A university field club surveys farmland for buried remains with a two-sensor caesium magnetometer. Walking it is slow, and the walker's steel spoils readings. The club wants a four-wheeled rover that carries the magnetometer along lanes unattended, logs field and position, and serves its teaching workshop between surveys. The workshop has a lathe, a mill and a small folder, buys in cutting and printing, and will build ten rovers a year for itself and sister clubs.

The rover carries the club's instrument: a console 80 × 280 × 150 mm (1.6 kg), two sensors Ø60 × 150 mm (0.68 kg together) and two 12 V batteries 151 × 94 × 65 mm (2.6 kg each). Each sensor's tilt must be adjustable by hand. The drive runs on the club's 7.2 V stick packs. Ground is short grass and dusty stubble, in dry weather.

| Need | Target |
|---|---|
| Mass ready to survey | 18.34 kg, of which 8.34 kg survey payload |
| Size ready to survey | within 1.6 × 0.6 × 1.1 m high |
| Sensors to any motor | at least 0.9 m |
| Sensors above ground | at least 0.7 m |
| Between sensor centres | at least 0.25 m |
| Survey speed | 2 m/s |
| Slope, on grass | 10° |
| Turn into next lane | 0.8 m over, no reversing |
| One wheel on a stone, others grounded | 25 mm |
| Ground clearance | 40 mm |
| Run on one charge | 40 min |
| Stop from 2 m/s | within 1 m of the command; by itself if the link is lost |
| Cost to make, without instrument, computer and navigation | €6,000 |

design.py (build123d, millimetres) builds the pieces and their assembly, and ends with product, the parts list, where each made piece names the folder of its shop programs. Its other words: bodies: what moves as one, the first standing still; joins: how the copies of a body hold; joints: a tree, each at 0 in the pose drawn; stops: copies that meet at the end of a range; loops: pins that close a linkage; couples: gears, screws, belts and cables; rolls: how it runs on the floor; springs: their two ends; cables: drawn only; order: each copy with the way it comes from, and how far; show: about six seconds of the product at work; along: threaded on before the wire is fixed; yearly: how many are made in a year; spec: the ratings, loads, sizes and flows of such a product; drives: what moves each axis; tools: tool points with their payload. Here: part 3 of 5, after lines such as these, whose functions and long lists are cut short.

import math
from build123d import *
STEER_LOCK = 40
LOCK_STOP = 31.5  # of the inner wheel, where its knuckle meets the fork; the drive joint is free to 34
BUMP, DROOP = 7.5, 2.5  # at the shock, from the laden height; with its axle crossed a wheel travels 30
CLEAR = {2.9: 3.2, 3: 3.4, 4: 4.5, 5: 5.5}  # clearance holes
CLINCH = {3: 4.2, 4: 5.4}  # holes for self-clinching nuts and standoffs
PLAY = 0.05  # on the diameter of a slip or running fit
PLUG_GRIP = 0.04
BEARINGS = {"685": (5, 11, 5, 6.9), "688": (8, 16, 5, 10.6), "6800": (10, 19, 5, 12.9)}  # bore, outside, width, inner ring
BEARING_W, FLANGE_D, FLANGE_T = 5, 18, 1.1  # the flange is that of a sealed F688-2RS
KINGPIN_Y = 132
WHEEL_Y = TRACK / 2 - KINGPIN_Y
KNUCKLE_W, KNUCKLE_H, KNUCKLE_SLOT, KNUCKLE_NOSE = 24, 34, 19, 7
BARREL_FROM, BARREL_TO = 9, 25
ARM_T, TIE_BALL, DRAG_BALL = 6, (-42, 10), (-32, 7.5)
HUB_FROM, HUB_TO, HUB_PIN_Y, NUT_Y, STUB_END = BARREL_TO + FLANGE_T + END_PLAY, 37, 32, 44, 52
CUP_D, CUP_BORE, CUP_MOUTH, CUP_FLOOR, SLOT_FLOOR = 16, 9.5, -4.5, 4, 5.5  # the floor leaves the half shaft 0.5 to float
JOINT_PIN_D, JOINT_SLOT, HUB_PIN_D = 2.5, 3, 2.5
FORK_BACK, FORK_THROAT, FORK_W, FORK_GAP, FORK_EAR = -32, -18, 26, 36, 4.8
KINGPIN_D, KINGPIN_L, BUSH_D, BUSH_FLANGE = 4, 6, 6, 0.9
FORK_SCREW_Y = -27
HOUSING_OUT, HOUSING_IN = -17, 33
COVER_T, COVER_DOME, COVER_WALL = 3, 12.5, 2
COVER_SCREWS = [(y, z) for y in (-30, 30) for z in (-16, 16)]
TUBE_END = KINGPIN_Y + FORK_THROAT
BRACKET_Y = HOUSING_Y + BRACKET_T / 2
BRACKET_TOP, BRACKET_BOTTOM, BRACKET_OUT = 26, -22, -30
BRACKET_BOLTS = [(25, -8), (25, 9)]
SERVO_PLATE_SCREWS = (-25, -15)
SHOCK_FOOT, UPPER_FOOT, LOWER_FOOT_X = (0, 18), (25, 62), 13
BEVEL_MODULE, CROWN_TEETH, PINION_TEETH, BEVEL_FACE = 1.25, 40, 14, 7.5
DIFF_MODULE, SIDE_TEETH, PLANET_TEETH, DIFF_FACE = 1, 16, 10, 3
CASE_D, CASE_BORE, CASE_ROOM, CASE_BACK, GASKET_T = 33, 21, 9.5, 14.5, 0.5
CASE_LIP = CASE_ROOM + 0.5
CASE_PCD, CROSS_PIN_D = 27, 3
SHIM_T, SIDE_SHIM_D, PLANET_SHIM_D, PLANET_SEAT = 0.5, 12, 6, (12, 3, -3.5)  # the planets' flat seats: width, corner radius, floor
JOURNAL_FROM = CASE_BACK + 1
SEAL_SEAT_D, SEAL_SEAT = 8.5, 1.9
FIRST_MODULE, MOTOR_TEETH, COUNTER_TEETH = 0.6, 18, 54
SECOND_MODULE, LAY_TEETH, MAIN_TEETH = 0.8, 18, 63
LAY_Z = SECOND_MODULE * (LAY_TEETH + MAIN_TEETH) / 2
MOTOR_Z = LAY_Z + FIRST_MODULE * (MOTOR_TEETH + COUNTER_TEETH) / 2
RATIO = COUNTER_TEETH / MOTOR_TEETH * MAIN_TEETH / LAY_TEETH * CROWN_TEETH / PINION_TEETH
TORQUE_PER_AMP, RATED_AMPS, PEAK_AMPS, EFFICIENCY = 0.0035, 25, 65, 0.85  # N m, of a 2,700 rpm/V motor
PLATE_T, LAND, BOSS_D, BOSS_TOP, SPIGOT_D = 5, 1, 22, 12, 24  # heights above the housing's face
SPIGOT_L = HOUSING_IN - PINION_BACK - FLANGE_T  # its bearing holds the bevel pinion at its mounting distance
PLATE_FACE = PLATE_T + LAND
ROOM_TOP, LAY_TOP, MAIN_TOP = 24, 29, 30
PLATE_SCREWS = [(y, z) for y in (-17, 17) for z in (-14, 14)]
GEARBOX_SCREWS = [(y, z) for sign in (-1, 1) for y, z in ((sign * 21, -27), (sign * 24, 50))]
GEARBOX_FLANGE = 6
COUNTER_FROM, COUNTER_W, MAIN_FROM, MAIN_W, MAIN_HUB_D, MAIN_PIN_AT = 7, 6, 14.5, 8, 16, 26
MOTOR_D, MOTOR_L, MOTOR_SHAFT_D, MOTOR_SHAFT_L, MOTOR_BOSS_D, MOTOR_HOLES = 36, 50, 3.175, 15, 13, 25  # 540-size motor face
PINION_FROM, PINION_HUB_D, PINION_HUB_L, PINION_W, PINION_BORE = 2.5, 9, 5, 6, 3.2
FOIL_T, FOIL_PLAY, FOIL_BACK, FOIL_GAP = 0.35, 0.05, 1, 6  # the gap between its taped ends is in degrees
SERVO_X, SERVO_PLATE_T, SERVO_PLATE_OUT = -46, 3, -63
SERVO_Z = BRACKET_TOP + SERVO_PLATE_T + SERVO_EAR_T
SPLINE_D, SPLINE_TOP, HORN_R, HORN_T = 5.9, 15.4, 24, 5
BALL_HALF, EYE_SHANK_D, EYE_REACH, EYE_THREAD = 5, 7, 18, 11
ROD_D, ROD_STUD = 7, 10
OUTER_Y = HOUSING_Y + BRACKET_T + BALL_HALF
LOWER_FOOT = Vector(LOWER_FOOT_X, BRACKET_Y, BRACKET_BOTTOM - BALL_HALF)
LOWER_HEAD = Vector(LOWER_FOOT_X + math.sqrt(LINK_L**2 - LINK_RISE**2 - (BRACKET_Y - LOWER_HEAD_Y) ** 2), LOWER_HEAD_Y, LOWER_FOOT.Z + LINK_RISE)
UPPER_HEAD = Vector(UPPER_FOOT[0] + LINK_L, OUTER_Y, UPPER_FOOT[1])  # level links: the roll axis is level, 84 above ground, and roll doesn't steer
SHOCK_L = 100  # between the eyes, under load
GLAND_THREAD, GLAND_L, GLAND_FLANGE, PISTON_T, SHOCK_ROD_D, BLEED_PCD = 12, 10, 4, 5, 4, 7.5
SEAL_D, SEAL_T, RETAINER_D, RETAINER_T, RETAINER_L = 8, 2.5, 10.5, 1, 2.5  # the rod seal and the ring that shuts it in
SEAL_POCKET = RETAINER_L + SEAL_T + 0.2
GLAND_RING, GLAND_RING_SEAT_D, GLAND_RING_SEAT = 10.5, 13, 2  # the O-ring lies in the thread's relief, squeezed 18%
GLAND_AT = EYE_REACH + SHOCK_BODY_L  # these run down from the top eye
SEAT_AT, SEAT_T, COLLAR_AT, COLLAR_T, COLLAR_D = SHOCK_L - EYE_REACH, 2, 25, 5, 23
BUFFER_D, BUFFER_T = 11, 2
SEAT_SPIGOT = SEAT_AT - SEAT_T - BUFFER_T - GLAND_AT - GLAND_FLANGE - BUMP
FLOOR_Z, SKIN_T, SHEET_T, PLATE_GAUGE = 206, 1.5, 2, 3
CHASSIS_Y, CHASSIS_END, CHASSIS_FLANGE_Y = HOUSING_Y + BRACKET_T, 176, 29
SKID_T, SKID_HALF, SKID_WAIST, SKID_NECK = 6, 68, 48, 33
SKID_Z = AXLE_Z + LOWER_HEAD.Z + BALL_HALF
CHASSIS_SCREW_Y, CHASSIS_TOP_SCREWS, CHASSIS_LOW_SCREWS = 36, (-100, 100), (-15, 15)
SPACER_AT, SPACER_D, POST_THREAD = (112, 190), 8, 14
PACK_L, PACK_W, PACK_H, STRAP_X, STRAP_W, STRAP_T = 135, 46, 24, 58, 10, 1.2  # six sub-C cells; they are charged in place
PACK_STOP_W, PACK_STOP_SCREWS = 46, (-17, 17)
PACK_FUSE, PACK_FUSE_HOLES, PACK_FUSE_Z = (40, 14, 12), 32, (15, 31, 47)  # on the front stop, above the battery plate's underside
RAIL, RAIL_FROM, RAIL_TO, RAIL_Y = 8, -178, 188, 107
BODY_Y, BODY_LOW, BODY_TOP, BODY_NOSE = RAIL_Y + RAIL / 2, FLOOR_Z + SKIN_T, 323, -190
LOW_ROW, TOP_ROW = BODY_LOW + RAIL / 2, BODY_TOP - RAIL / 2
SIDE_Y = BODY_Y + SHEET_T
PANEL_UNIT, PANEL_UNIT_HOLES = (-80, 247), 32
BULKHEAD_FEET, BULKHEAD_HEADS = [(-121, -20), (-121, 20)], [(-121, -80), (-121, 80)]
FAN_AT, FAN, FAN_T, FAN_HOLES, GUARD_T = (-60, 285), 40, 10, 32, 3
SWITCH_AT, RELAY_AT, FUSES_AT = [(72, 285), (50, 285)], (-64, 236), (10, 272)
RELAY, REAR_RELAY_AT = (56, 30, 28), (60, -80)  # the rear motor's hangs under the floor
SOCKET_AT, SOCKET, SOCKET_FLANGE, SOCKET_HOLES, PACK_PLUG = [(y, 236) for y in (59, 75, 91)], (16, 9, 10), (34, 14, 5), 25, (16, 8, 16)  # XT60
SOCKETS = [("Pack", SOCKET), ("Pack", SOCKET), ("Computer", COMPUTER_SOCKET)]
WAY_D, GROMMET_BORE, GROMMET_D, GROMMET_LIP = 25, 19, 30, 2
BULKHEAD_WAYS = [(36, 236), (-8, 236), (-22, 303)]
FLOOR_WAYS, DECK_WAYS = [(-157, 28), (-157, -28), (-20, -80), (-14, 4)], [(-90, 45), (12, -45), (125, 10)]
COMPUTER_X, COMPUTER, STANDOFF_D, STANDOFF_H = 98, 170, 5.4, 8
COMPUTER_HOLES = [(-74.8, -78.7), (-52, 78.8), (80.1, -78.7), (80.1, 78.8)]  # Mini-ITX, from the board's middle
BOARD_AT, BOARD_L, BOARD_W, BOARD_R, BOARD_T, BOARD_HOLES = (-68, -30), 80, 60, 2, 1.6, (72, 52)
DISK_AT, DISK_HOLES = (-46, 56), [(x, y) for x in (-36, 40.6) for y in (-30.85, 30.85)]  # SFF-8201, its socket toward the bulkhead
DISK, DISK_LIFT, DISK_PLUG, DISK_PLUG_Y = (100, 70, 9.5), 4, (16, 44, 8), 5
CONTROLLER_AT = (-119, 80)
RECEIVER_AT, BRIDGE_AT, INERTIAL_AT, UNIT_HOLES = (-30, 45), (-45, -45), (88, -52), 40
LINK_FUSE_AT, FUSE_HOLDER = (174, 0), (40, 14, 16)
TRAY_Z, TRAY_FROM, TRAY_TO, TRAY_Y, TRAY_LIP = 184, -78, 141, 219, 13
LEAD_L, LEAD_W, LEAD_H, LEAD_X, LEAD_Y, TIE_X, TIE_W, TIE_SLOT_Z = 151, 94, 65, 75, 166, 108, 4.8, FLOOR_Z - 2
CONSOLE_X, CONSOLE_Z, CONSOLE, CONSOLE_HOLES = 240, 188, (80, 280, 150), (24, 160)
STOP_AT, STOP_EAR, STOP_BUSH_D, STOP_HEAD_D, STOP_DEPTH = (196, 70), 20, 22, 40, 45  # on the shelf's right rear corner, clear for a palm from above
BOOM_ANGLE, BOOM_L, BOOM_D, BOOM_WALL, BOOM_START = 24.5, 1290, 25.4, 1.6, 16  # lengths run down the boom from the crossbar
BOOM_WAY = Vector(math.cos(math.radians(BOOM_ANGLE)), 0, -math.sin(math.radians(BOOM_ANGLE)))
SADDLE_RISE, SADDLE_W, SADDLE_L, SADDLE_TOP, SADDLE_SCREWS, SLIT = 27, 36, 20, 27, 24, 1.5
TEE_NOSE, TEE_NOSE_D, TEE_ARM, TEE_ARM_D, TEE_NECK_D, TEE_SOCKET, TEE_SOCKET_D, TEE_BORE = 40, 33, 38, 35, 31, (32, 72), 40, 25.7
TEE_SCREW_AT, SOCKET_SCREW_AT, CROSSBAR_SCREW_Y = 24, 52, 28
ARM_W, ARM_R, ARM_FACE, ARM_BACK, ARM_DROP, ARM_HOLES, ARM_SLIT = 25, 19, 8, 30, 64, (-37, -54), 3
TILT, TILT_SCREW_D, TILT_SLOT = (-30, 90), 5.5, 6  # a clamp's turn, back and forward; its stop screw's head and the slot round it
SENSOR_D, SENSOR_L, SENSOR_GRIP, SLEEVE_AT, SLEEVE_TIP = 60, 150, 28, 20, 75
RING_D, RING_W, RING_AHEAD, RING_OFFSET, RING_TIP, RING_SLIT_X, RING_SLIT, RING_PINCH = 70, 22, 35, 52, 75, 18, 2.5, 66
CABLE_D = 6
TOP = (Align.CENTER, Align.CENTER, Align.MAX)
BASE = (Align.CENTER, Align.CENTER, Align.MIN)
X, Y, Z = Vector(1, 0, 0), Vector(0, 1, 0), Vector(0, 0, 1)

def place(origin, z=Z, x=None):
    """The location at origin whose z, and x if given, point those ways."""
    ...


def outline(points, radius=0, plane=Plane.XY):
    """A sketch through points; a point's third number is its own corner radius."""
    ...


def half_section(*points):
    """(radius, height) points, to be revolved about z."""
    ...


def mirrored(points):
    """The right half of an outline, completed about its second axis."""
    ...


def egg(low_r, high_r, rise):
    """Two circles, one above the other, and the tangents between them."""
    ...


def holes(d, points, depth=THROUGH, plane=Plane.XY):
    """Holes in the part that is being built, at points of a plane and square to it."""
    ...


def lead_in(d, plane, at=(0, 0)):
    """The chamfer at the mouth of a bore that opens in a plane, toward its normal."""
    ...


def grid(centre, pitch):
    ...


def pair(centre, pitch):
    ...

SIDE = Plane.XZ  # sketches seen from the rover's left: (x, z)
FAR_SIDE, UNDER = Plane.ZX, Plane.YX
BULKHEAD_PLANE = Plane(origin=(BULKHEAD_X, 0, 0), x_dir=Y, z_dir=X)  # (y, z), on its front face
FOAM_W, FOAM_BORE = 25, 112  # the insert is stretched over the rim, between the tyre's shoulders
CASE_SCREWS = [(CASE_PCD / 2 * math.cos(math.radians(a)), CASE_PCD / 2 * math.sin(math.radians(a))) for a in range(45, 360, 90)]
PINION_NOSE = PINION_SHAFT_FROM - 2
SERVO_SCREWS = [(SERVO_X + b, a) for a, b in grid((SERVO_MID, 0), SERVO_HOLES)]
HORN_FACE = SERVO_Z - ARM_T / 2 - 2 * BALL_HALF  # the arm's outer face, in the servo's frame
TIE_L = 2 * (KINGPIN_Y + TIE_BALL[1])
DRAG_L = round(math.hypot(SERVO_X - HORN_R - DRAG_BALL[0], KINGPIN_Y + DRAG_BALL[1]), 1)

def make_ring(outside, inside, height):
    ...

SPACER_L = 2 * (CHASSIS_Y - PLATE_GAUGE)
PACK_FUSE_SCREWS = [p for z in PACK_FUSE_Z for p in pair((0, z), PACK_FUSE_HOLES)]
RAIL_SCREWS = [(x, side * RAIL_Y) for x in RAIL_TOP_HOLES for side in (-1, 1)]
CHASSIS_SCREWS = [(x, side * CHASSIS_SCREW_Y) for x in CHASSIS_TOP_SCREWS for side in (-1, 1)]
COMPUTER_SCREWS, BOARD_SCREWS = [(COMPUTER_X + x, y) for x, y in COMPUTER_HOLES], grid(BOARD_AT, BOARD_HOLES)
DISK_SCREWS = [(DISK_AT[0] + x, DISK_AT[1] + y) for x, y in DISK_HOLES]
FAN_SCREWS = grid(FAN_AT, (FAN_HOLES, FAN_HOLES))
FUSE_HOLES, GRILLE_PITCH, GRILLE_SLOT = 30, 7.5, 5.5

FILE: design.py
def make_saddle():
    """The boom runs along z; x points up from it, and the foot is level when it is fitted."""
    half, r = SADDLE_W / 2, BOOM_D / 2
    foot = SADDLE_FOOT
    with BuildPart() as saddle:
        extrude(outline([(-40, -half), (r - 2, -half, 8), (r + 3, -9, 5), (SADDLE_TOP, -9, 2), (SADDLE_TOP, 9, 2), (r + 3, 9, 5), (r - 2, half, 8), (-40, half)]), SADDLE_L / 2, both=True)
        split(bisect_by=foot, keep=Keep.TOP)
        Hole(r + 0.05)
        lead_in(BOOM_D + 0.1, UNDER.offset(SADDLE_L / 2))
        with Locations((SADDLE_TOP, 0)):
            Box(2 * SADDLE_TOP, SLIT, SADDLE_L, mode=Mode.SUBTRACT)
        holes(4, [(0, -SADDLE_SCREWS / 2), (0, SADDLE_SCREWS / 2)], 11, foot)
        holes(CLEAR[4], [(SADDLE_PINCH, 0)], 9, SIDE.offset(-9))
        holes(4, [(SADDLE_PINCH, 0)], 9, SIDE.offset(9))
    return saddle.part


SADDLE_PINCH = SADDLE_TOP - 5.5
SADDLE_FOOT = Plane(origin=(-SADDLE_RISE / BOOM_WAY.X, 0, 0), x_dir=(-BOOM_WAY.Z, 0, BOOM_WAY.X), z_dir=(BOOM_WAY.X, 0, BOOM_WAY.Z))


def make_tee():
    """The boom comes in along z, the crossbar runs along y."""
    bore, neck, socket = TEE_BORE / 2, TEE_NECK_D / 2, TEE_SOCKET_D / 2
    with BuildPart() as tee:
        revolve(half_section((0, -TEE_NOSE), (TEE_NOSE_D / 2, -TEE_NOSE, 1), (TEE_NOSE_D / 2, BOOM_START + 2), (neck, BOOM_START + 2), (neck, TEE_SOCKET[0]),
                             (socket, TEE_SOCKET[0], 1), (socket, TEE_SOCKET[1], 2), (0, TEE_SOCKET[1])), Axis.Z)
        Cylinder(TEE_ARM_D / 2, 2 * TEE_ARM, rotation=(90, 0, 0))
        holes(TEE_BORE, [(0, 0)], plane=SIDE)
        with Locations((0, 0, TEE_SOCKET[1])):
            CounterSinkHole(bore, bore + 1, TEE_SOCKET[1] - BOOM_START, 90)
        holes(TEE_BORE, [(0, 0, -TEE_NOSE)], TEE_NOSE - BOOM_START)
        holes(CLEAR[3], [(0, TEE_SCREW_AT)], 5, Plane.YZ.offset(-neck))
        holes(CLEAR[3], [(0, SOCKET_SCREW_AT)], 9, SIDE.offset(-socket))
        holes(CLEAR[3], [(-CROSSBAR_SCREW_Y, 0)], 6, Plane.YZ.offset(-TEE_ARM_D / 2))
    return tee.part


def make_clamp_arm():
    """The crossbar runs along y through the origin."""
    near, far = ((ARM_FACE + ARM_BACK + k * ARM_SLIT) / 2 for k in (-1, 1))
    slot = [tuple(Vector(k * TILT_SCREW_D / 2, r).rotate(Axis.Z, turn - BOOM_ANGLE))[:2]
            for k, turn, reach in ((1, TILT[0], (0, 60)), (-1, TILT[1], (60, 0))) for r in reach]
    with BuildPart() as arm:
        extrude(outline([(-ARM_R - 3, -18, 2), (ARM_FACE, -26), (ARM_FACE, -ARM_DROP, 1), (ARM_BACK, -ARM_DROP, 3), (ARM_BACK, -28, 20), (ARM_R - 2, ARM_R, 16), (2 - ARM_R, ARM_R, 16)], plane=SIDE), ARM_W / 2, both=True)
        holes(BOOM_D + PLAY, [(0, 0)], plane=SIDE)
        extrude(outline([(4, -8), (near, -24), (near, -ARM_DROP), (far, -ARM_DROP), (far, -23.5), (6, -7)], plane=SIDE), ARM_W, both=True, mode=Mode.SUBTRACT)
        holes(CLEAR[4], [(0, z) for z in ARM_HOLES], 20, Plane.YZ.offset(ARM_BACK - 5))
        extrude(outline(slot, plane=SIDE), TILT_SLOT / 2, both=True, mode=Mode.SUBTRACT)  # its ends meet the stop screw's head
    return arm.part


def make_sensor_ring():
    """The sensor's axis is z; the tongue lies toward +y and bears on the arm at x = RING_AHEAD."""
    r, front = RING_D / 2, RING_SLIT_X - 12
    with BuildPart() as ring:
        with BuildSketch():
            Circle(r)
            add(outline([(-r * 0.8, r * 0.6), (front - 6, RING_OFFSET - 2, 20), (front, RING_PINCH - 7, 4), (front, RING_TIP, 2), (RING_AHEAD, RING_TIP, 2), (RING_AHEAD, 0), (0, 0)]))
            Circle((SENSOR_D + PLAY) / 2, mode=Mode.SUBTRACT)
            with Locations((RING_SLIT_X, RING_OFFSET)):
                Rectangle(RING_SLIT, 2 * (RING_TIP - RING_OFFSET) + 20, mode=Mode.SUBTRACT)
        extrude(amount=RING_W / 2, both=True)
        holes(CLEAR[4], [(RING_PINCH, 0)], plane=Plane.YZ)
        holes(CLEAR[4], [(RING_OFFSET, 0)], 12, Plane.YZ.offset(RING_AHEAD))
        holes(4.9, [(RING_PINCH, 0), (RING_OFFSET, 0)], 6, Plane.YZ.offset(RING_AHEAD))  # knurled inserts are melted in
    return ring.part


def make_sensor():
    """Its cable leaves along x, near the end at +z."""
    r = SENSOR_D / 2
    with BuildPart() as sensor:
        revolve(half_section((0, SENSOR_GRIP - SENSOR_L), (r, SENSOR_GRIP - SENSOR_L, 1.5), (r, SENSOR_GRIP, 1.5), (0, SENSOR_GRIP)), Axis.Z)
        with Locations(place((0, 0, SLEEVE_AT), X)):
            Cylinder(CABLE_D / 2 + 1, SLEEVE_TIP, align=BASE)
        for angle in (120, 240):  # the sunk screws of its end cap
            with Locations(Rot(0, 0, angle) * place((r, 0, SENSOR_GRIP - 6), X)):
                Hole(2, 1)
    return sensor.part


def make_thumb_screw():
    with BuildPart() as screw:
        revolve(half_section((0, -28), (2, -28), (2, 0), (6.5, 0), (6.5, 7, 2), (0, 7)), Axis.Z)
    return screw.part


def make_wing_screw():
    with BuildPart() as screw:
        revolve(half_section((0, -30), (2, -30), (2, 0), (6, 0), (5, 10), (0, 10)), Axis.Z)
        extrude(outline(mirrored([(7, 3), (24, 7, 2), (24, 15, 2), (6, 12)]), plane=SIDE), 3, both=True)
    return screw.part


def make_band(points, thickness, width):
    """A strap drawn closed round the outline through points."""
    inner = outline(points)
    with BuildPart() as band:
        with BuildSketch():
            add(inner)
            offset(amount=thickness)
            add(inner, mode=Mode.SUBTRACT)
        extrude(amount=width / 2, both=True)
    return band.part


STRAP_LOOP = (BOOM_D / 2, 7, 14)  # round the boom and the two cables beside it
BOOM_STRAP_W, BOOM_STRAP_T, BOOM_TIE_W, BOOM_TIE_T = 20, 1.5, 7.6, 1.4


def strap_loop(out):
    return Rot(0, 0, 60) * egg(STRAP_LOOP[0] + out, STRAP_LOOP[1] + out, STRAP_LOOP[2])


def make_boom_strap():
    """Its loose end stands up from the top of the boom."""
    top = BOOM_D / 2 + BOOM_STRAP_T
    with BuildPart() as strap:
        extrude(strap_loop(BOOM_STRAP_T), BOOM_STRAP_W / 2, both=True)
        extrude(outline([(top - 2, -5), (top + 10, 1), (top + 9.3, 2.3), (top - 2, -3.3)], plane=Plane.XY.offset(-BOOM_STRAP_W / 2)), BOOM_STRAP_W - BOOM_TIE_W - 1)
        extrude(strap_loop(0), BOOM_STRAP_W, both=True, mode=Mode.SUBTRACT)
    return strap.part


def make_boom_tie():
    """It is pulled tight over the strap's lower edge."""
    with BuildPart() as tie:
        extrude(strap_loop(BOOM_STRAP_T + BOOM_TIE_T), BOOM_TIE_W / 2, both=True)
        with PolarLocations(BOOM_D / 2 + BOOM_STRAP_T + 2.5, 1, 40):
            Box(6, 10, BOOM_TIE_W + 1)
        extrude(strap_loop(BOOM_STRAP_T), BOOM_TIE_W, both=True, mode=Mode.SUBTRACT)
    return tie.part


def make_pack_strap():
    return make_band(mirrored([(SKID_NECK, 0), (SKID_NECK, SKID_T), (PACK_W, SKID_T, PACK_H / 2), (PACK_W, SKID_T + 2 * PACK_H, PACK_H / 2)]), STRAP_T, STRAP_W)


def make_battery_tie():
    """In (y, z), round the left battery and its tray."""
    inner, top, slot, t = LEAD_Y - LEAD_W / 2, TRAY_Z + SHEET_T + LEAD_H, TIE_SLOT_Z - 1.8, 1.3
    with BuildPart() as tie:
        add(make_band([(-TRAY_Y, TRAY_Z), (-SIDE_Y, TRAY_Z), (-SIDE_Y, slot), (-inner, slot), (-inner, top), (-inner - LEAD_W, top), (-TRAY_Y, TRAY_Z + TRAY_LIP)], t, TIE_W))
        with Locations((-inner - LEAD_W - 4.5, top - 12)):  # its head
            Box(6, 8, TIE_W + 3)
    return tie.part


# ================================================================ Bought units


def make_box(size, screws=(), d=3, edge=2.0, depth=7):
    """A cased unit that stands on z = 0, with tapped holes in its foot."""
    with BuildPart() as unit:
        Box(*size, align=BASE)
        fillet(unit.edges(), edge)
        if screws:
            holes(d, screws, depth)
    return unit.part


def make_pack():
    with BuildPart() as pack:
        with BuildSketch(Plane.YZ):
            SlotOverall(PACK_W, PACK_H)
        extrude(amount=PACK_L / 2, both=True)
    return pack.part


def make_lead_battery():
    """Its lid and its two insulated tabs are drawn on the upper face"""
    with BuildPart() as battery:
        add(make_box((LEAD_L, LEAD_W, LEAD_H), edge=1.5))
        with Locations((0, 0, LEAD_H - 12)):  # the lid's seam
            Box(LEAD_L + 2, LEAD_W + 2, 0.8, mode=Mode.SUBTRACT)
            Box(LEAD_L - 1, LEAD_W - 1, 0.8)
        with Locations(*[(LEAD_L / 2 - 14, y, LEAD_H) for y in (-25, 25)]):
            Box(8, 4.8, 5, align=BASE)
    return battery.part


def make_console():
    with BuildPart() as console:
        add(make_box(CONSOLE, grid((0, 0), CONSOLE_HOLES), 4, 9, 9))
        with Locations((20 - CONSOLE[0] / 2, 0, CONSOLE[2] / 2)):  # the seam of its front cover
            Box(1.2, CONSOLE[1] + 2, CONSOLE[2] + 2, mode=Mode.SUBTRACT)
            Box(1.2, CONSOLE[1] - 3, CONSOLE[2] - 3)
    return console.part


def make_computer():
    with BuildPart() as computer:
        Box(COMPUTER, COMPUTER, BOARD_T, align=BASE)
        holes(4, COMPUTER_HOLES)
        with Locations((0, 0, BOARD_T)):
            with Locations((-COMPUTER / 2 + 12, 0)):  # ports
                Box(24, 120, 30, align=BASE)
            with Locations((60, 0)):  # memory
                Box(6, 130, 30, align=BASE)
            Box(60, 60, 6, align=BASE)
            with GridLocations(0, 7, 1, 9):  # heat sink
                Box(60, 2, 32, align=BASE)
    return computer.part


def make_disk():
    with BuildPart() as disk:  # 2.5 inch form
        add(make_box(DISK, DISK_HOLES, edge=0.5, depth=3))
        with Locations((-DISK[0] / 2, DISK_PLUG_Y, 3.5)):  # SATA socket
            Box(10, DISK_PLUG[1] - 2, 4, mode=Mode.SUBTRACT)
    return disk.part


def make_disk_plug():
    """In the disk's frame."""
    with BuildPart() as plug:
        with Locations((-DISK[0] / 2, DISK_PLUG_Y, 3.5)):
            Box(*DISK_PLUG, align=(Align.MAX, Align.CENTER, Align.CENTER))
            Box(9, DISK_PLUG[1] - 2, 4 + PLUG_GRIP)
    return plug.part


def make_panel_unit():
    return make_box((60, 50, 20), grid((0, 0), (PANEL_UNIT_HOLES, PANEL_UNIT_HOLES)))


def make_deck_unit():
    return make_box((76, 54, 26), pair((0, 0), UNIT_HOLES), edge=3)

def make_inertial_unit():
    return make_box((58, 44, 20), pair((0, 0), UNIT_HOLES))


def make_stop_relay():
    return make_box(RELAY, pair((0, 0), UNIT_HOLES))


def make_pack_fuse():
    length, width, height = PACK_FUSE
    with BuildPart() as holder:
        Box(length, width, 3, align=BASE)
        Box(length - 16, width, height, align=BASE)
        holes(CLEAR[3], pair((0, 0), PACK_FUSE_HOLES))
    return holder.part


def make_pack_socket(size):
    """Its flange lies behind the panel, on z = 0."""
    with BuildPart() as socket:
        Box(*SOCKET_FLANGE, align=BASE)
        Box(*size, align=BASE)
        Box(size[0] - 2, size[1] - 2, size[2] - 2, align=BASE, mode=Mode.SUBTRACT)
        holes(3, pair((0, 0), SOCKET_HOLES))
    return socket.part


def make_pack_plug(size, socket):
    """In its socket's frame."""
    with BuildPart() as plug:
        Box(size[0], size[1], size[2] + SHEET_T, align=TOP)
        chamfer(plug.edges().filter_by(Axis.Z).group_by(Axis.X)[0], size[1] / 2 - 1.5)  # its key
        Box(socket[0] - 2, socket[1] - 2 + PLUG_GRIP, socket[2] - 3, align=BASE)
    return plug.part


def make_speed_controller():
    with BuildPart() as controller:
        add(make_box((56, 40, 18), pair((0, 0), UNIT_HOLES)))
        with Locations((0, 0, 17)):
            with GridLocations(0, 6, 1, 6):
                Box(50, 2, 10, align=BASE)
    return controller.part


def make_fuse_block():
    with BuildPart() as block:
        add(make_box((52, 30, 14), pair((0, 0), FUSE_HOLES)))
        with Locations((18, 0, 13)):
            Box(5, 19, 10, align=BASE)
    return block.part


def make_fuse_holder():
    with BuildPart() as holder:
        add(make_box(FUSE_HOLDER, pair((0, 0), FUSE_HOLES)))
        with Locations((0, 0, FUSE_HOLDER[2])):
            Box(19, 5, 6, align=BASE)
    return holder.part


def make_interface_board():
    with BuildPart() as board:
        with BuildSketch():
            RectangleRounded(BOARD_L, BOARD_W, BOARD_R)
        extrude(amount=BOARD_T)
        holes(3.2, grid((0, 0), BOARD_HOLES))
    return board.part


def make_fan_frame():
    with BuildPart() as frame:
        with BuildSketch():
            RectangleRounded(FAN, FAN, 3)
            Circle(FAN / 2 - 1, mode=Mode.SUBTRACT)
        extrude(amount=FAN_T)
        Cylinder(10, 1.5, align=BASE)
        with PolarLocations(0, 2):
            Box(FAN - 1, 2, 1.5, rotation=(0, 0, 90), align=BASE)
        Box(FAN - 1, 2, 1.5, align=BASE)
        revolve(half_section((0, 0), (1.5, 0), (1.5, 6), (2.5, 6), (2.5, 7), (0, 7)), Axis.Z)
        holes(CLEAR[3], grid((0, 0), (FAN_HOLES, FAN_HOLES)))
    return frame.part


def make_fan_rotor():
    with BuildPart() as rotor:
        revolve(half_section((1.53, 1.7), (10, 1.7), (10, 9.5), (0, 9.5), (0, 7.1), (2.6, 7.1), (2.6, 5.9), (1.53, 5.9)), Axis.Z)
        with Locations((0, 0, 5.6)):
            with PolarLocations(13.5, 7):
                Box(8, 8, 0.8, rotation=(40, 0, 0))
    return rotor.part


def make_fan_guard():
    with BuildPart() as guard:
        with BuildSketch():
            RectangleRounded(FAN, FAN, 3)
            for outer, inner in ((FAN / 2 - 1.5, 15), (13.5, 10)):
                Circle(outer, mode=Mode.SUBTRACT)
                Circle(inner)
            with PolarLocations(0, 2, angular_range=180):
                Rectangle(FAN - 1, 2)
        extrude(amount=GUARD_T)
        holes(CLEAR[3], grid((0, 0), (FAN_HOLES, FAN_HOLES)))
    return guard.part


def make_stop_button():
    """The panel's face is z = 0; the contact is in the end of its bush."""
    r = STOP_BUSH_D / 2
    with BuildPart() as button:
        revolve(half_section((0, -STOP_DEPTH), (r, -STOP_DEPTH), (r, 0), (r + 4, 0), (r + 4, 8), (r - 2, 8), (r - 2, -1), (0, -1)), Axis.Z)
    return button.part


def make_stop_head():
    with BuildPart() as head:
        stem, r = (STOP_BUSH_D - 4.1) / 2, STOP_HEAD_D / 2
        revolve(half_section((0, 3), (stem, 3), (stem, 20), (r, 20, 1.5), (r, 36, 9), (0, 36)), Axis.Z)
    return head.part


def make_stop_nut():
    return make_ring(STOP_BUSH_D + 6, STOP_BUSH_D, 4)


def make_toggle_switch():
    with BuildPart() as switch:
        with Locations((0, 0, -SHEET_T)):
            Box(13, 12, 11, align=TOP)
        revolve(half_section((0, -SHEET_T), (3, -SHEET_T), (3, 6), (1.4, 6), (1.6, 15), (0, 15.7)), Axis.Z)
    return switch.part


# ================================================================ Standard parts


def make_screw(standard, d, length):
    """Its bearing face is z = 0 and its shank points down."""
    r, point = d / 2, 0.12 * d
    heads = {
        "ISO4762": [(r, 0), (0.75 * d + 0.5, 0), (0.75 * d + 0.5, d), (0, d)],
        "ISO7380": [(r, 0), (0.95 * d, 0), (0.95 * d, 0.1 * d), (0.7 * d, 0.4 * d), (0.4 * d, 0.55 * d), (0, 0.55 * d)],
        "ISO10642": [(r, -0.62 * d), (1.12 * d, 0), (0, 0)],
        "ISO4026": [(r, 0), (0, 0)],
        "TAPPING": [(r, 0), (0.95 * d, 0), (0.95 * d, 0.45 * d), (0.6 * d, 0.8 * d), (0, 0.8 * d)],
    }
    with BuildPart() as screw:
        revolve(half_section((0, -length), (r - point, -length), (r, point - length), *heads[standard]), Axis.Z)
        with BuildSketch(Plane.XY.offset(heads[standard][-1][1])):
            RegularPolygon(d / (4 if standard == "ISO4026" else 3), 6, major_radius=False)
        extrude(amount=-0.35 * d, mode=Mode.SUBTRACT)
    return screw.part


def make_hexagon(across_flats, bore, height):
    with BuildPart() as nut:
        with BuildSketch():
            RegularPolygon(across_flats / 2, 6, major_radius=False)
        extrude(amount=height)
        Hole(bore / 2)
    return nut.part


def make_dowel(d, length):
    with BuildPart() as pin:
        Cylinder(d / 2, length, align=BASE)
        chamfer(pin.edges().filter_by(GeomType.CIRCLE), d / 10)
    return pin.part


def make_inner_ring(size):
    bore, _, width, ring = BEARINGS[size]
    with BuildPart() as inner:
        add(make_ring(ring, bore, width))
        chamfer(inner.edges().filter_by(GeomType.CIRCLE).group_by(SortBy.RADIUS)[0], 0.2)
    return inner.part


def make_outer_ring(size, flanged=False):
    _, outside, width, ring = BEARINGS[size]
    with BuildPart() as outer:
        Cylinder(outside / 2, width, align=BASE)
        chamfer(outer.edges().filter_by(GeomType.CIRCLE), 0.2)
        if flanged:
            Cylinder(FLANGE_D / 2, FLANGE_T, align=BASE)
        Hole(ring / 2 + 0.05)
    return outer.part


def make_kingpin():
    with BuildPart() as screw:
        revolve(half_section((0, -7), (1.5, -7), (1.5, 0), (KINGPIN_D / 2, 0), (KINGPIN_D / 2, KINGPIN_L), (3.5, KINGPIN_L), (3.5, KINGPIN_L + 3), (0, KINGPIN_L + 3)), Axis.Z)
        with BuildSketch(Plane.XY.offset(KINGPIN_L + 3)):
            RegularPolygon(1, 6, major_radius=False)
        extrude(amount=-1.5, mode=Mode.SUBTRACT)
    return screw.part


def make_o_ring(bore, cord=1.5):
    with BuildPart() as ring:
        Torus((bore + cord) / 2, cord / 2)
    return ring.part


def make_clinch_nut(d, outside, height):
    """The sheet's face is z = 0."""
    with BuildPart() as nut:
        Cylinder(outside / 2, height, align=BASE)
        Cylinder(CLINCH[d] / 2, 0.9, align=TOP)
        Hole(d / 2)
    return nut.part


def make_grommet(panel):
    """The panel lies on z = 0."""
    bore, waist, lip, top = GROMMET_BORE / 2, WAY_D / 2, GROMMET_D / 2, panel + GROMMET_LIP
    with BuildPart() as grommet:
        revolve(half_section((bore, -GROMMET_LIP, 0.4), (lip, -GROMMET_LIP, 0.8), (lip, 0), (waist, 0), (waist, panel), (lip, panel), (lip, top, 0.8), (bore, top, 0.4)), Axis.Z)
    return grommet.part


def make_insert():
    with BuildPart() as insert:
        Cylinder(2.5, 6, align=TOP)
        Hole(2)
    return insert.part


# ================================================================ Putting it together: every copy gets its place, its body and its step here

PLACES, BODIES = {}, {"frame": []}
JOINS, JOINTS, LOOPS, COUPLES, SPRINGS, STOPS, DRIVES, WHEELS = [], [], [], [], [], [], [], []
SCREW_NAMES = {"ISO4762": "Cap screw", "ISO7380": "Button screw", "ISO10642": "Countersunk screw", "ISO4026": "Set screw", "TAPPING": "Tapping screw"}
CAP, BUTTON, SUNK, SET, TAPPING = SCREW_NAMES
FASTENERS = {}


def xyz(v):
    return [round(c, 4) for c in Vector(v)]


def point(at, *p):
    return (at * Pos(*p)).position if p else at.position


def way(at, direction=Z):
    return (at * Pos(direction)).position - at.position


def copy(piece, at, body="frame"):
    PLACES.setdefault(piece, []).append(at)
    BODIES.setdefault(body, []).append(name := f"{piece}-{len(PLACES[piece])}")
    return name


def join(a, b, kind):
    JOINS.append([a, b, kind])


def hinge(name, on, moves, at, direction=Z, **more):
    JOINTS.append({"name": name, "type": "hinge", "on": on, "moves": moves, "at": xyz(at.position), "axis": xyz(way(at, direction)), **more})


class Steps(list):
    """An order of assembly. A way is given in the frame of the location beside it."""

    def put(self, copies, direction=None, travel=0, **more):
        self.append({"put": copies, **({"from": xyz(direction), "travel": travel} if travel else {}), **more})
        return copies[0]

    def fit(self, piece, at, direction=None, travel=0, body="frame"):
        return self.put([copy(piece, at, body)], direction and way(at, direction), travel)

    def group(self, name, steps, direction=None, travel=0, **more):
        self.append({"group": name, "steps": steps})
        self.put(["@" + name], direction, travel, **more)

    def screws(self, standard, d, length, places, body="frame"):
        """Every machine screw that has no locknut goes in with medium thread locker."""
        piece = f"{SCREW_NAMES[standard]} {'M' * (standard != TAPPING)}{d}x{length}"
        FASTENERS[piece] = (standard, d, length)
        return self.put([copy(piece, at, body) for at in places], way(places[0]), length + 2)

    def clinch(self, d, places, sheet):
        nuts = [copy(f"Clinch nut M{d}", at) for at in places]
        self.put(nuts, way(places[0]), 4)
        for nut in nuts:
            join(nut, sheet, "press")

    def grommets(self, piece, places):
        self.put([copy(piece, at) for at in places], way(places[0]), 8)

    def pin(self, d, length, middle, body, into):
        join(pin := self.fit(f"Dowel pin {d}x{length}", middle * Pos(0, 0, -length / 2), Z, length + 4, body), into, "press")
        return pin

    def bearing(self, size, at, direction, fixed, turning, seat=None, shaft=None, flanged=False):
        """at: its face, on the flange's side; fixed and turning are the bodies of its rings."""
        name = f"Bearing {'F' * flanged}{size}"
        outer, inner = copy(name + " outer ring", at, fixed), copy(name + " inner ring", at, turning)
        self.put([outer, inner], way(at, direction), 12 if seat else 140)
        for ring, other in ((outer, seat), (inner, shaft)):
            if other:
                join(ring, other, "press")
        return outer, inner


def on(plane, points, z=0, facing=1):
    """Places on a plane or location, with z along its normal or against it."""
    at = plane.location if isinstance(plane, Plane) else plane
    return [at * Pos(*p, z) * Rot(90 - 90 * facing, 0, 0) for p in points]


WORLD = Location()


def rod_end(steps, centre, toward, normal, link, mount, piece="Rod end"):
    """A rod end whose shank points toward a point and whose ball is screwed down along normal."""
    shank = (toward - centre).normalized()
    eye = copy(piece, place(centre, normal - shank * normal.dot(shank), shank), link)
    steps.put([eye, copy(piece + " ball", place(centre, normal), mount)], -shank, ROD_STUD + 3)


def fit_rod(order, name, piece, ends, direction):
    """ends: (ball's centre, the way to its screw's head, the body it is screwed to, the screw's length)."""
    steps, (a, b) = Steps(), (end[0] for end in ends)
    steps.fit(piece, place((a + b) / 2, b - a), body=name)
    for (centre, normal, mount, _), other in zip(ends, (b, a)):
        rod_end(steps, centre, other, normal, name, mount)
    order.group(name, steps, direction, 25)
    for centre, normal, mount, length in ends:
        order.screws(BUTTON, 3, length, [place(centre + normal * BALL_HALF, normal)], mount)


def ball_joint(name, parent, moves, centre, axis, swing):
    """The shocks' stops end the travel before swing is used up, and the ball itself would turn further"""
    JOINTS.append({"name": name, "type": "ball", "on": parent, "moves": moves, "at": xyz(centre), "axis": xyz(axis.normalized()), "range": swing})


def ball_loop(a, b, centre):
    LOOPS.append({"type": "ball", "between": [a, b], "at": xyz(centre)})


def arm_angle(pivot, arm, anchor, length):
    """The small turn of an arm about its pivot that brings its ball to a rod's length from the anchor."""
    reach = anchor - pivot
    spread = math.acos((arm.length**2 + reach.length**2 - length**2) / (2 * arm.length * reach.length))
    turns = [math.degrees(math.atan2(reach.Y, reach.X) + k * spread - math.atan2(arm.Y, arm.X)) for k in (-1, 1)]
    return min(((t + 180) % 360 - 180 for t in turns), key=abs)


def fit_differential(order, end, axle):
    steps, case, at = Steps(), f"{end} differential", axle * place((0, 0, 0), Y, X)
    cup = steps.fit("Differential case", at, body=case)
    gears = {}

    def side_gear(side):
        gears[side] = steps.fit("Side gear", axle * place((0, 0, 0), Y * side, Z), Z * side, 30, shaft_body(end, side))

    def side_shim(z):
        steps.fit("Side gear shim", at * Pos(0, 0, z), Z, 25, case)

    steps.fit("Output O-ring", at * Pos(0, 0, -CASE_ROOM - SEAL_SEAT / 2), Z, 25, case)
    side_shim(-CASE_ROOM)
    side_gear(-1)
    for side, word in ((1, "upper"), (-1, "lower")):
        planet = axle * place((0, 0, 0), Z * side, Y)
        steps.fit("Planet shim", planet * Pos(0, 0, CASE_BORE / 2 - SHIM_T), X, 25, case)
        gears[word] = steps.fit("Planet gear", planet, X, 25, f"{end} {word} planet")
        hinge(f"{end} {word} planet", case, f"{end} {word} planet", planet)
        COUPLES.append({"follows": f"{end} {word} planet", "drive": shaft_body(end, -1), "ratio": SIDE_TEETH / PLANET_TEETH, "between": [gears[word], gears[-1]]})
    steps.pin(CROSS_PIN_D, 32, axle, case, cup)
    side_gear(1)
    side_shim(CASE_ROOM - SHIM_T)
    COUPLES.append({"follows": shaft_body(end, 1), "drive": f"{end} upper planet", "ratio": -PLANET_TEETH / SIDE_TEETH, "between": [gears[1], gears["upper"]]})
    steps.fit("Case gasket", at * Pos(0, 0, CASE_LIP), Z, 10, case)
    steps.fit("Output O-ring", at * Pos(0, 0, CASE_ROOM + SEAL_SEAT / 2), Z, 10, case)
    steps.fit("Differential lid", at, Z, 20, case)
    crown = steps.fit("Crown wheel", at, Z, 20, case)
    steps.screws(SUNK, 3, 10, on(at, CASE_SCREWS, CASE_BACK), case)
    order.group(case, steps, way(axle, -X), 50)
    hinge(f"{end} drive", f"{end} axle", case, at)
    return crown, gears


def shaft_body(end, side):
    return f"{end} {side_name(end, side)} shaft"


def side_name(end, side):
    return "right" if (side > 0) == (end == "front") else "left"


def fit_gearbox(order, end, axle, crown):
    fixed, main, lay, rotor = (f"{end} {word}" for word in ("axle", "pinion", "layshaft", "rotor"))
    face = axle * place((HOUSING_IN, 0, 0), X, Y)
    lay_at, motor_at, inward = face * Pos(0, LAY_Z), face * Pos(0, MOTOR_Z), way(face)
    steps = Steps()
    plate = steps.fit("Gear plate", face, body=fixed)
    steps.bearing("688", face * Pos(0, 0, -SPIGOT_L - FLANGE_T), -Z, fixed, main, plate, flanged=True)
    steps.bearing("688", face * Pos(0, 0, BOSS_TOP + FLANGE_T) * Rot(180, 0, 0), -Z, fixed, main, plate, flanged=True)
    steps.bearing("685", lay_at * Pos(0, 0, PLATE_FACE - BEARING_W), Z, fixed, lay, plate)
    spindle, apex = Steps(), face * Pos(0, 0, -HOUSING_IN)
    spindle.fit("Pinion shaft", apex, body=main)
    pinion = spindle.fit("Bevel pinion", apex, -Z, 12, main)
    spindle.screws(SUNK, 3, 8, on(apex, [(0, 0)], PINION_NOSE, -1), main)
    steps.group(main, spindle, -inward, 45)
    order.group(f"{end} gear plate", steps, inward, 25)
    order.screws(CAP, 3, 12, on(face, PLATE_SCREWS, PLATE_FACE), fixed)

    steps = Steps()
    motor = [copy("Motor", motor_at, fixed), copy("Motor rotor", motor_at, rotor)]
    steps.put(motor)
    driver = steps.fit("Motor pinion", motor_at, Z, 16, rotor)
    steps.screws(SET, 3, 3, [motor_at * place((MOTOR_SHAFT_D / 2 - 0.3 + 3, 0, PINION_FROM + PINION_HUB_L / 2), X)], rotor)
    if end == "front":
        join(steps.fit("Motor shield", motor_at * Rot(0, 0, FOIL_GAP / 2 - 90), -Z, 55, fixed), motor[0], "glue")  # held by adhesive tape
    order.group(f"{end} motor", steps, -inward, 20)
    order.screws(CAP, 3, 10, on(motor_at, pair((0, 0), MOTOR_HOLES), PLATE_FACE), fixed)

    steps = Steps()
    shaft = steps.fit("Layshaft", lay_at, body=lay)
    counter = steps.fit("Counter wheel", lay_at * Rot(0, 0, 90), -Z, 15, lay)
    join(counter, shaft, "press")
    order.group(lay, steps, inward, 20)
    wheel = order.fit("Main wheel", face * Rot(0, 0, 90), Z, 20, main)
    order.pin(HUB_PIN_D, 16, face * place((0, 0, MAIN_PIN_AT), X), main, wheel)
    steps = Steps()
    cover = steps.fit("Gear cover", face, body=fixed)
    steps.bearing("685", lay_at * Pos(0, 0, ROOM_TOP), -Z, fixed, lay, cover)
    order.group(f"{end} gear cover", steps, inward, 30)
    order.screws(CAP, 3, 10, on(face, GEARBOX_SCREWS, PLATE_T + GEARBOX_FLANGE), fixed)

    for name, at in ((main, face), (lay, lay_at), (rotor, motor_at)):
        hinge(name, fixed, name, at)
    COUPLES.extend([
        {"follows": main, "drive": f"{end} drive", "ratio": -CROWN_TEETH / PINION_TEETH, "between": [pinion, crown]},
        {"follows": lay, "drive": main, "ratio": -MAIN_TEETH / LAY_TEETH, "between": [shaft, wheel]},
        {"follows": rotor, "drive": lay, "ratio": -COUNTER_TEETH / MOTOR_TEETH, "between": [driver, counter]},
    ])
    rated, peak = (round(TORQUE_PER_AMP * amps * RATIO * EFFICIENCY, 1) for amps in (RATED_AMPS, PEAK_AMPS))
    DRIVES.append({"joint": f"{end} drive", "by": motor, "rated": rated, "peak": peak, "speed": 3600, "brake": False})


def knuckle_place(axle, side, angle):
    return axle * Pos(0, side * KINGPIN_Y) * Rot(0, 0, angle) * Rot(90 - 90 * side, 0, 0)


def fit_axle_end(order, end, axle, side, angle):
    word, fixed, shaft = f"{end} {side_name(end, side)}", f"{end} axle", shaft_body(end, side)
    knuckle, wheel = f"{word} knuckle", f"{word} wheel"
    outward, fork_at = way(axle, Y * side), axle * Pos(0, side * KINGPIN_Y) * Rot(0, 0, 90 - 90 * side)
    steps = Steps()
    fork = steps.fit("Fork", fork_at, body=fixed)
    ears = [fork_at * place((0, 0, 0), Z * k) for k in (-1, 1)]
    for ear in ears:
        join(steps.fit("Kingpin bush", ear * Pos(0, 0, FORK_GAP / 2), -Z, 8, fixed), fork, "press")
    order.group(f"{word} fork", steps, outward, 20)
    order.screws(CAP, 3, 16, on(fork_at, [(0, FORK_SCREW_Y)], -FORK_GAP / 2 - FORK_EAR, -1), fixed)

    steps = Steps()
    bone = steps.fit("Half shaft", axle * place((0, 0, 0), Y * side, Z), body=shaft)
    pin = steps.pin(JOINT_PIN_D, CUP_D, fork_at, shaft, bone)
    order.group(shaft, steps, outward, 140)

    steps, steer = Steps(), knuckle_place(axle, side, angle)
    spin = steer * place((0, 0, 0), Y, Z)
    carrier = steps.fit("Knuckle", steer, body=knuckle)
    steps.bearing("688", spin * Pos(0, 0, BARREL_FROM - FLANGE_T), -Z, knuckle, wheel, carrier, flanged=True)
    steps.bearing("688", spin * Pos(0, 0, BARREL_TO + FLANGE_T) * Rot(180, 0, 0), -Z, knuckle, wheel, carrier, flanged=True)
    stub = steps.fit("Stub axle", spin, -Z, 60, wheel)
    steps.fit("Wheel hub", spin * Rot(0, 0, 90), Z, 30, wheel)
    steps.pin(HUB_PIN_D, 16, spin * place((0, 0, HUB_PIN_Y), X), wheel, stub)
    order.group(knuckle, steps, way(spin), 20)
    for ear in ears:
        order.fit("Kingpin", ear * Pos(0, 0, KNUCKLE_H / 2), Z, 16, knuckle)

    hinge(shaft, f"{end} differential", shaft, axle, Y)
    lock = round(-side * LOCK_STOP - angle, 2)  # the other way, the tie rod holds it on the far knuckle's stop
    hinge(knuckle, fixed, knuckle, fork_at, range=sorted([lock, round(side * (LOCK_STOP - 4) - angle)]))
    STOPS.append({"joint": knuckle, "at": lock, "between": [carrier, fork]})
    hinge(wheel, knuckle, wheel, spin, Z * side)
    # True when running straight; in a curve a wheel gains or loses what its side gear turns in the case
    if word == "rear left":  # the rear motor drives its own axle, and only the ground keeps it in step with the front one
        COUPLES.append({"follows": f"{end} drive", "drive": wheel, "ratio": 1, "between": [pin, stub]})
    else:
        COUPLES.append({"follows": wheel, "drive": f"{end} drive", "ratio": 1, "between": [stub, pin]})
    return word, spin


def fit_axle(end, axle, steer):
    """A whole axle, with its motor and its servo; steer is the servo's angle."""
    order, fixed, horn = Steps(), f"{end} axle", f"{end} servo horn"
    order.fit("Axle housing", axle, body=fixed)
    crown, _ = fit_differential(order, end, axle)
    for side in (-1, 1):
        steps, at = Steps(), axle * place((0, 0, 0), Y * side, -Z)
        tube = steps.fit("Axle tube", at, body=fixed)
        steps.bearing("6800", at * Pos(0, 0, JOURNAL_FROM), -Z, fixed, f"{end} differential", tube)
        steps.bearing("688", at * Pos(0, 0, TUBE_END - BEARING_W), Z, fixed, shaft_body(end, side), tube)
        order.group(f"{end} {side_name(end, side)} tube", steps, way(at), 30)
        order.fit("Link bracket", axle * Pos(0, side * BRACKET_Y), Y * side, 80, fixed)
        order.screws(CAP, 4, 20, [axle * place((x, side * CHASSIS_Y, z), Y * side) for x, z in BRACKET_BOLTS], fixed)
        order.screws(CAP, 3, 16, on(axle, [(0, side * BRACKET_Y)], BRACKET_BOTTOM, -1), fixed)
        fit_shock(order, end, axle, side)  # before the fork stands in the driver's way
    fit_gearbox(order, end, axle, crown)
    order.fit("Axle cover", axle, -X, 15, fixed)
    order.screws(CAP, 3, 10, [axle * place((HOUSING_OUT - COVER_T, y, z), -X) for y, z in COVER_SCREWS], fixed)

    horn_ball = point(Pos(SERVO_X, 0) * Rot(0, 0, steer), -HORN_R, 0)
    angles = {1: arm_angle(Y * KINGPIN_Y, Vector(DRAG_BALL), horn_ball, DRAG_L)}
    angles[-1] = arm_angle(Y * -KINGPIN_Y, Vector(TIE_BALL[0], -TIE_BALL[1]), point(knuckle_place(WORLD, 1, angles[1]), *TIE_BALL), TIE_L)
    hubs = [fit_axle_end(order, end, axle, side, angles[side]) for side in (-1, 1)]

    steps, servo_at = Steps(), axle * place((SERVO_X, 0, SERVO_Z), -Z, Y)
    horn_at = servo_at * Rot(0, 0, -steer)
    steps.fit("Servo plate", axle * Pos(0, 0, BRACKET_TOP), body=fixed)
    servo = [copy("Servo", servo_at, fixed), copy("Servo output", horn_at, horn)]
    steps.put(servo, Z, 25)
    steps.screws(BUTTON, 3, 6, on(axle, SERVO_SCREWS, SERVO_Z), fixed)
    join(steps.fit("Servo saver", horn_at, Z, 8, horn), servo[1], "press")  # a 25-tooth spline carries the torque
    steps.screws(BUTTON, 3, 8, on(horn_at, [(0, 0)], HORN_FACE), horn)
    order.group(f"{end} servo", steps, way(axle, -X), 40)
    order.screws(BUTTON, 3, 10, on(axle, [(x, side * BRACKET_Y) for x in SERVO_PLATE_SCREWS for side in (-1, 1)], BRACKET_TOP + SERVO_PLATE_T), fixed)
    hinge(f"{end} steering", fixed, horn, servo_at, -Z, range=[-STEER_LOCK - steer, STEER_LOCK - steer])
    DRIVES.append({"joint": f"{end} steering", "by": servo, "rated": 1.1, "peak": 3.2, "speed": 460, "brake": False})

    lift = Z * (ARM_T / 2 + BALL_HALF)
    knuckles = {side: (knuckle_place(axle, side, angles[side]), f"{end} {side_name(end, side)} knuckle") for side in (-1, 1)}
    drag = [(point(axle, *horn_ball) + lift, -Z, horn, 14), (point(knuckles[1][0], *DRAG_BALL) + lift, Z, knuckles[1][1], 16)]
    tie = [(point(knuckles[side][0], *TIE_BALL) - lift, -Z, knuckles[side][1], 16) for side in (1, -1)]
    for name, piece, ends in ((f"{end} drag link", "Drag link", drag), (f"{end} tie rod", "Tie rod", tie)):
        fit_rod(order, name, piece, ends, way(axle, -X))
        hinge(name, ends[0][2], name, Pos(ends[0][0]), range=[-70, 70])  # both ends are balls that turn in one plane
        LOOPS.append({"between": [name, ends[1][2]], "at": xyz(ends[1][0]), "axis": [0, 0, 1]})
    return order, hubs


def shock_top(axle, side):
    return point(axle, SHOCK_FOOT[0], side * OUTER_Y, SHOCK_FOOT[1] + SHOCK_L)


def fit_shock(order, end, axle, side):
    word, top, outward, axle_body = f"{end} {side_name(end, side)}", shock_top(axle, side), way(axle, Y * side), f"{end} axle"
    steps, at, body, rod = Steps(), place(top, -Z), f"{word} shock body", f"{word} shock rod"
    foot = top - Z * SHOCK_L
    steps.fit("Shock rod", at, body=rod)
    piston = steps.fit("Shock piston", at, -Z, 6, rod)
    steps.fit("Shock body", at, -Z, 30, body)
    plug = Steps()
    gland = plug.fit("Shock gland", at, body=body)
    seal = plug.fit("Rod seal", at * Pos(0, 0, GLAND_AT - GLAND_L + SEAL_POCKET - SEAL_T), -Z, 8, body)
    retainer = plug.fit("Seal retainer", at * Pos(0, 0, GLAND_AT - GLAND_L), -Z, 4, body)
    join(seal, gland, "press")
    join(retainer, gland, "press")
    plug.put([copy("Gland O-ring", at * Pos(0, 0, GLAND_AT - GLAND_RING_SEAT / 2), body)], way(at, -Z), GLAND_L + 2)
    steps.group(f"{word} gland", plug, -Z, 45)
    steps.fit("Spring collar", at, -Z, 25, body)
    spring = steps.fit("Spring", at * Pos(0, 0, COLLAR_AT + COLLAR_T), Z, 70)
    buffer = steps.fit("Bump stop", at * Pos(0, 0, SEAT_AT - SEAT_T - SEAT_SPIGOT - BUFFER_T), Z, 16, rod)
    join(buffer, steps.fit("Spring seat", at, Z, 14, rod), "glue")
    rod_end(steps, top, foot, outward, body, "frame", "Shock eye")
    rod_end(steps, foot, top, outward, rod, axle_body, "Shock eye")
    order.group(f"{word} shock", steps, outward, 25)
    order.screws(BUTTON, 5, 20, [place(foot + outward * BALL_HALF, outward)], axle_body)
    ball_joint(body, "frame", body, top, Z, [-8, 8])
    JOINTS.append({"name": f"{word} shock", "type": "slide", "on": body, "moves": rod, "at": xyz(point(at, 0, 0, GLAND_AT)), "axis": [0, 0, 1], "range": [-DROOP, BUMP]})
    STOPS.extend([{"joint": f"{word} shock", "at": BUMP, "between": [buffer, gland]}, {"joint": f"{word} shock", "at": -DROOP, "between": [piston, retainer]}])
    ball_loop(rod, axle_body, foot)
    SPRINGS.append({"copy": spring, "from": [body, xyz(point(at, 0, 0, COLLAR_AT + COLLAR_T))], "to": [rod, xyz(point(at, 0, 0, SEAT_AT - SEAT_T))]})


def fit_suspension(order, end, axle):
    body = f"{end} axle"
    for side in (-1, 1):
        word, outward = f"{end} {side_name(end, side)}", way(axle, Y * side)
        here = lambda v: point(axle, v.X, side * v.Y, v.Z)
        lower = [(here(LOWER_HEAD), -Z, "frame", 14), (here(LOWER_FOOT), -Z, body, 20)]
        upper = [(here(UPPER_HEAD), outward, "frame", 20), (here(Vector(UPPER_FOOT[0], OUTER_Y, UPPER_FOOT[1])), outward, body, 20)]
        for name, ends in ((f"{word} lower link", lower), (f"{word} upper link", upper)):
            head, foot = ends[0][0], ends[1][0]
            fit_rod(order, name, "Link rod", ends, ends[0][1])
            ball_joint(name, "frame", name, head, foot - head, [-10, 10])
            if ends is lower and side < 0:
                ball_joint(body, name, body, foot, foot - head, [-10, 10])
            else:
                ball_loop(name, body, foot)
        order.fit("Locknut M3", place(upper[0][0] - outward * (BALL_HALF + PLATE_GAUGE), -outward), Z, 9)
        top = shock_top(axle, side)
        order.screws(BUTTON, 5, 20, [place(top + outward * BALL_HALF, outward)])
        order.fit("Locknut M5", place(top - outward * (BALL_HALF + PLATE_GAUGE), -outward), Z, 9)


def fit_wheel(order, word, spin):
    steps, body, at = Steps(), f"{word} wheel", spin * Pos(0, 0, WHEEL_Y) * Rot(0, 0, 90)
    tyre = steps.fit("Tyre", at, body=body)
    foam = steps.fit("Foam insert", at * Pos(0, 0, -FOAM_W / 2), -Z, 45, body)
    rim = steps.fit("Rim", at, Z, 50, body)
    join(rim, tyre, "glue")
    join(rim, foam, "press")
    order.group(body, steps, way(spin), 50)
    order.fit("Locknut M5", spin * Pos(0, 0, NUT_Y), Z, 22, body)
    WHEELS.append([body, tyre])


def fit_chassis(order):
    for side in (1, -1):
        steps, at = Steps(), Rot(0, 0, 90 - 90 * side)
        steps.clinch(4, on(at, [(x, CHASSIS_SCREW_Y) for x in CHASSIS_TOP_SCREWS], FLOOR_Z - PLATE_GAUGE, -1), steps.fit("Chassis plate", at))
        order.group(f"{side_name('front', side)} chassis plate", steps, -Y, 25 * (side < 0))
        spots = pair((0, SPACER_AT[1]), 2 * SPACER_AT[0])
        if side > 0:
            order.put([copy("Chassis spacer", place((x, -SPACER_L / 2, z), Y)) for x, z in spots], -Y, 25)
        order.screws(BUTTON, 4, 12, [place((x, side * CHASSIS_Y, z), Y * side) for x, z in spots])
    plate = order.fit("Battery plate", Pos(0, 0, SKID_Z), X, 150)
    order.screws(BUTTON, 4, 8, on(WORLD, [(x, y) for x in CHASSIS_LOW_SCREWS for y in (-CHASSIS_SCREW_Y, CHASSIS_SCREW_Y)], SKID_Z - PLATE_GAUGE, -1))
    packs = [order.fit("NiMH pack", Pos(0, side * PACK_W / 2, SKID_Z + SKID_T + (k + 0.5) * PACK_H), X, 160) for k in (0, 1) for side in (-1, 1)]
    for x in (-STRAP_X, STRAP_X):
        strap = order.put([copy("Pack strap", place((x, 0, SKID_Z), X, Y))], in_place="tied")
        for other in (plate, *packs):
            join(strap, other, "tie")
    ends = {side: place((side * SKID_HALF, 0, SKID_Z), X * side, Y * side) for side in (-1, 1)}
    for at in ends.values():
        order.fit("Pack stop", at, Z, 15)
        order.screws(BUTTON, 3, 10, on(at, [(y, SKID_T / 2) for y in PACK_STOP_SCREWS], PLATE_GAUGE))
    for piece, z in zip(("Drive fuse", "Drive fuse", "Computer fuse"), PACK_FUSE_Z):
        order.fit(piece, ends[-1] * Pos(0, z, PLATE_GAUGE), Z, 15)
    order.screws(BUTTON, 3, 6, on(ends[-1], PACK_FUSE_SCREWS, PLATE_GAUGE + 3))


def fit_unit(steps, piece, at, spots, gauge, d=3, length=6):
    """A cased unit on a plate, screwed from the plate's far side."""
    name = steps.fit(piece, at, Z, 15)
    steps.screws(BUTTON, d, length, on(at, spots, -gauge, -1))
    return name

def fit_floor(order):
    steps, disk_at = Steps(), Pos(*DISK_AT, BODY_LOW + DISK_LIFT)
    floor = steps.fit("Floor", Pos(0, 0, FLOOR_Z))
    steps.grommets("Skin grommet", on(WORLD, FLOOR_WAYS, FLOOR_Z))
    standoffs = [copy("Clinch standoff", at) for at in on(WORLD, COMPUTER_SCREWS + BOARD_SCREWS, FLOOR_Z)]
    steps.put(standoffs, -Z, 10)
    for standoff in standoffs:
        join(standoff, floor, "press")
    for side in (-1, 1):
        fit_unit(steps, "Speed controller", place((CONTROLLER_AT[0], side * CONTROLLER_AT[1], FLOOR_Z), -Z, X), pair((0, 0), UNIT_HOLES), SKIN_T)
        steps.fit("Rail", Pos(0, side * RAIL_Y, LOW_ROW), Z, 15)
    steps.screws(BUTTON, 4, 8, on(WORLD, RAIL_SCREWS, FLOOR_Z, -1))
    fit_unit(steps, "Stop relay", place((*REAR_RELAY_AT, FLOOR_Z), -Z, X), pair((0, 0), UNIT_HOLES), SKIN_T)
    steps.put([copy("Disk spacer", at) for at in on(WORLD, DISK_SCREWS, BODY_LOW)], Z, 10)
    disk = fit_unit(steps, "Disk", disk_at, DISK_HOLES, SKIN_T + DISK_LIFT, length=8)

    wall, front = Steps(), lambda p: BULKHEAD_PLANE.location * Pos(*p) * Rot(0, 180, 0)
    bulkhead = wall.fit("Bulkhead", WORLD)
    wall.clinch(3, on(WORLD, BULKHEAD_FEET, BODY_LOW + SHEET_T), bulkhead)
    wall.clinch(3, on(WORLD, BULKHEAD_HEADS, BODY_TOP - SHEET_T, -1), bulkhead)
    wall.grommets("Bulkhead grommet", on(BULKHEAD_PLANE, BULKHEAD_WAYS, SHEET_T, -1))
    outlets = [BULKHEAD_PLANE.location * Pos(*p, SHEET_T) * Rot(0, 0, 90) for p in SOCKET_AT]
    sockets = [fit_unit(wall, f"{kind} socket", at, pair((0, 0), SOCKET_HOLES), SHEET_T) for at, (kind, _) in zip(outlets, SOCKETS)]
    for p in SWITCH_AT:
        wall.fit("Toggle switch", front(p), -Z, 20)
        wall.fit("Switch nut", front(p), Z, 18)
    fit_unit(wall, "Stop relay", front(RELAY_AT), pair((0, 0), UNIT_HOLES), SHEET_T)
    fit_unit(wall, "Fuse block", front(FUSES_AT), pair((0, 0), FUSE_HOLES), SHEET_T)
    fan = BULKHEAD_PLANE.location * Pos(*FAN_AT, SHEET_T)
    blower = [copy("Fan", fan), copy("Fan rotor", fan, "fan rotor")]
    wall.put(blower, X, 20)
    wall.fit("Fan guard", fan * Pos(0, 0, FAN_T), Z, 10)
    wall.screws(BUTTON, 3, 20, on(BULKHEAD_PLANE, FAN_SCREWS, 0, -1))
    wall.put([copy("Locknut M3", at) for at in on(BULKHEAD_PLANE, FAN_SCREWS, SHEET_T + FAN_T + GUARD_T)], X, 9)
    hinge("fan", "frame", "fan rotor", fan)
    steps.group("bulkhead", wall, Z, 20)
    steps.screws(BUTTON, 3, 6, on(WORLD, BULKHEAD_FEET, FLOOR_Z, -1))
    order.group("floor", steps, Z, 40)
    order.screws(BUTTON, 4, 8, on(WORLD, CHASSIS_SCREWS, BODY_LOW))
    join(order.put([copy("Disk plug", disk_at)], path=[[-6, 0, 0], [0, 0, 16], [25, 0, 0], [0, 0, 120]]), disk, "press")
    for at, socket, (kind, _) in zip(outlets, sockets, SOCKETS):
        join(order.fit(f"{kind} plug", at, -Z, 15), socket, "press")
    board_z = FLOOR_Z + STANDOFF_H
    order.fit("Computer", Pos(COMPUTER_X, 0, board_z), Z, 30)
    order.fit("Interface board", Pos(*BOARD_AT, board_z), Z, 30)
    order.screws(BUTTON, 3, 6, on(WORLD, COMPUTER_SCREWS + BOARD_SCREWS, board_z + BOARD_T))


def side_screws(steps, side, spots, gauge, length):
    steps.screws(BUTTON, 4, length, [place((x, side * (SIDE_Y + gauge), z), Y * side) for x, z in spots])
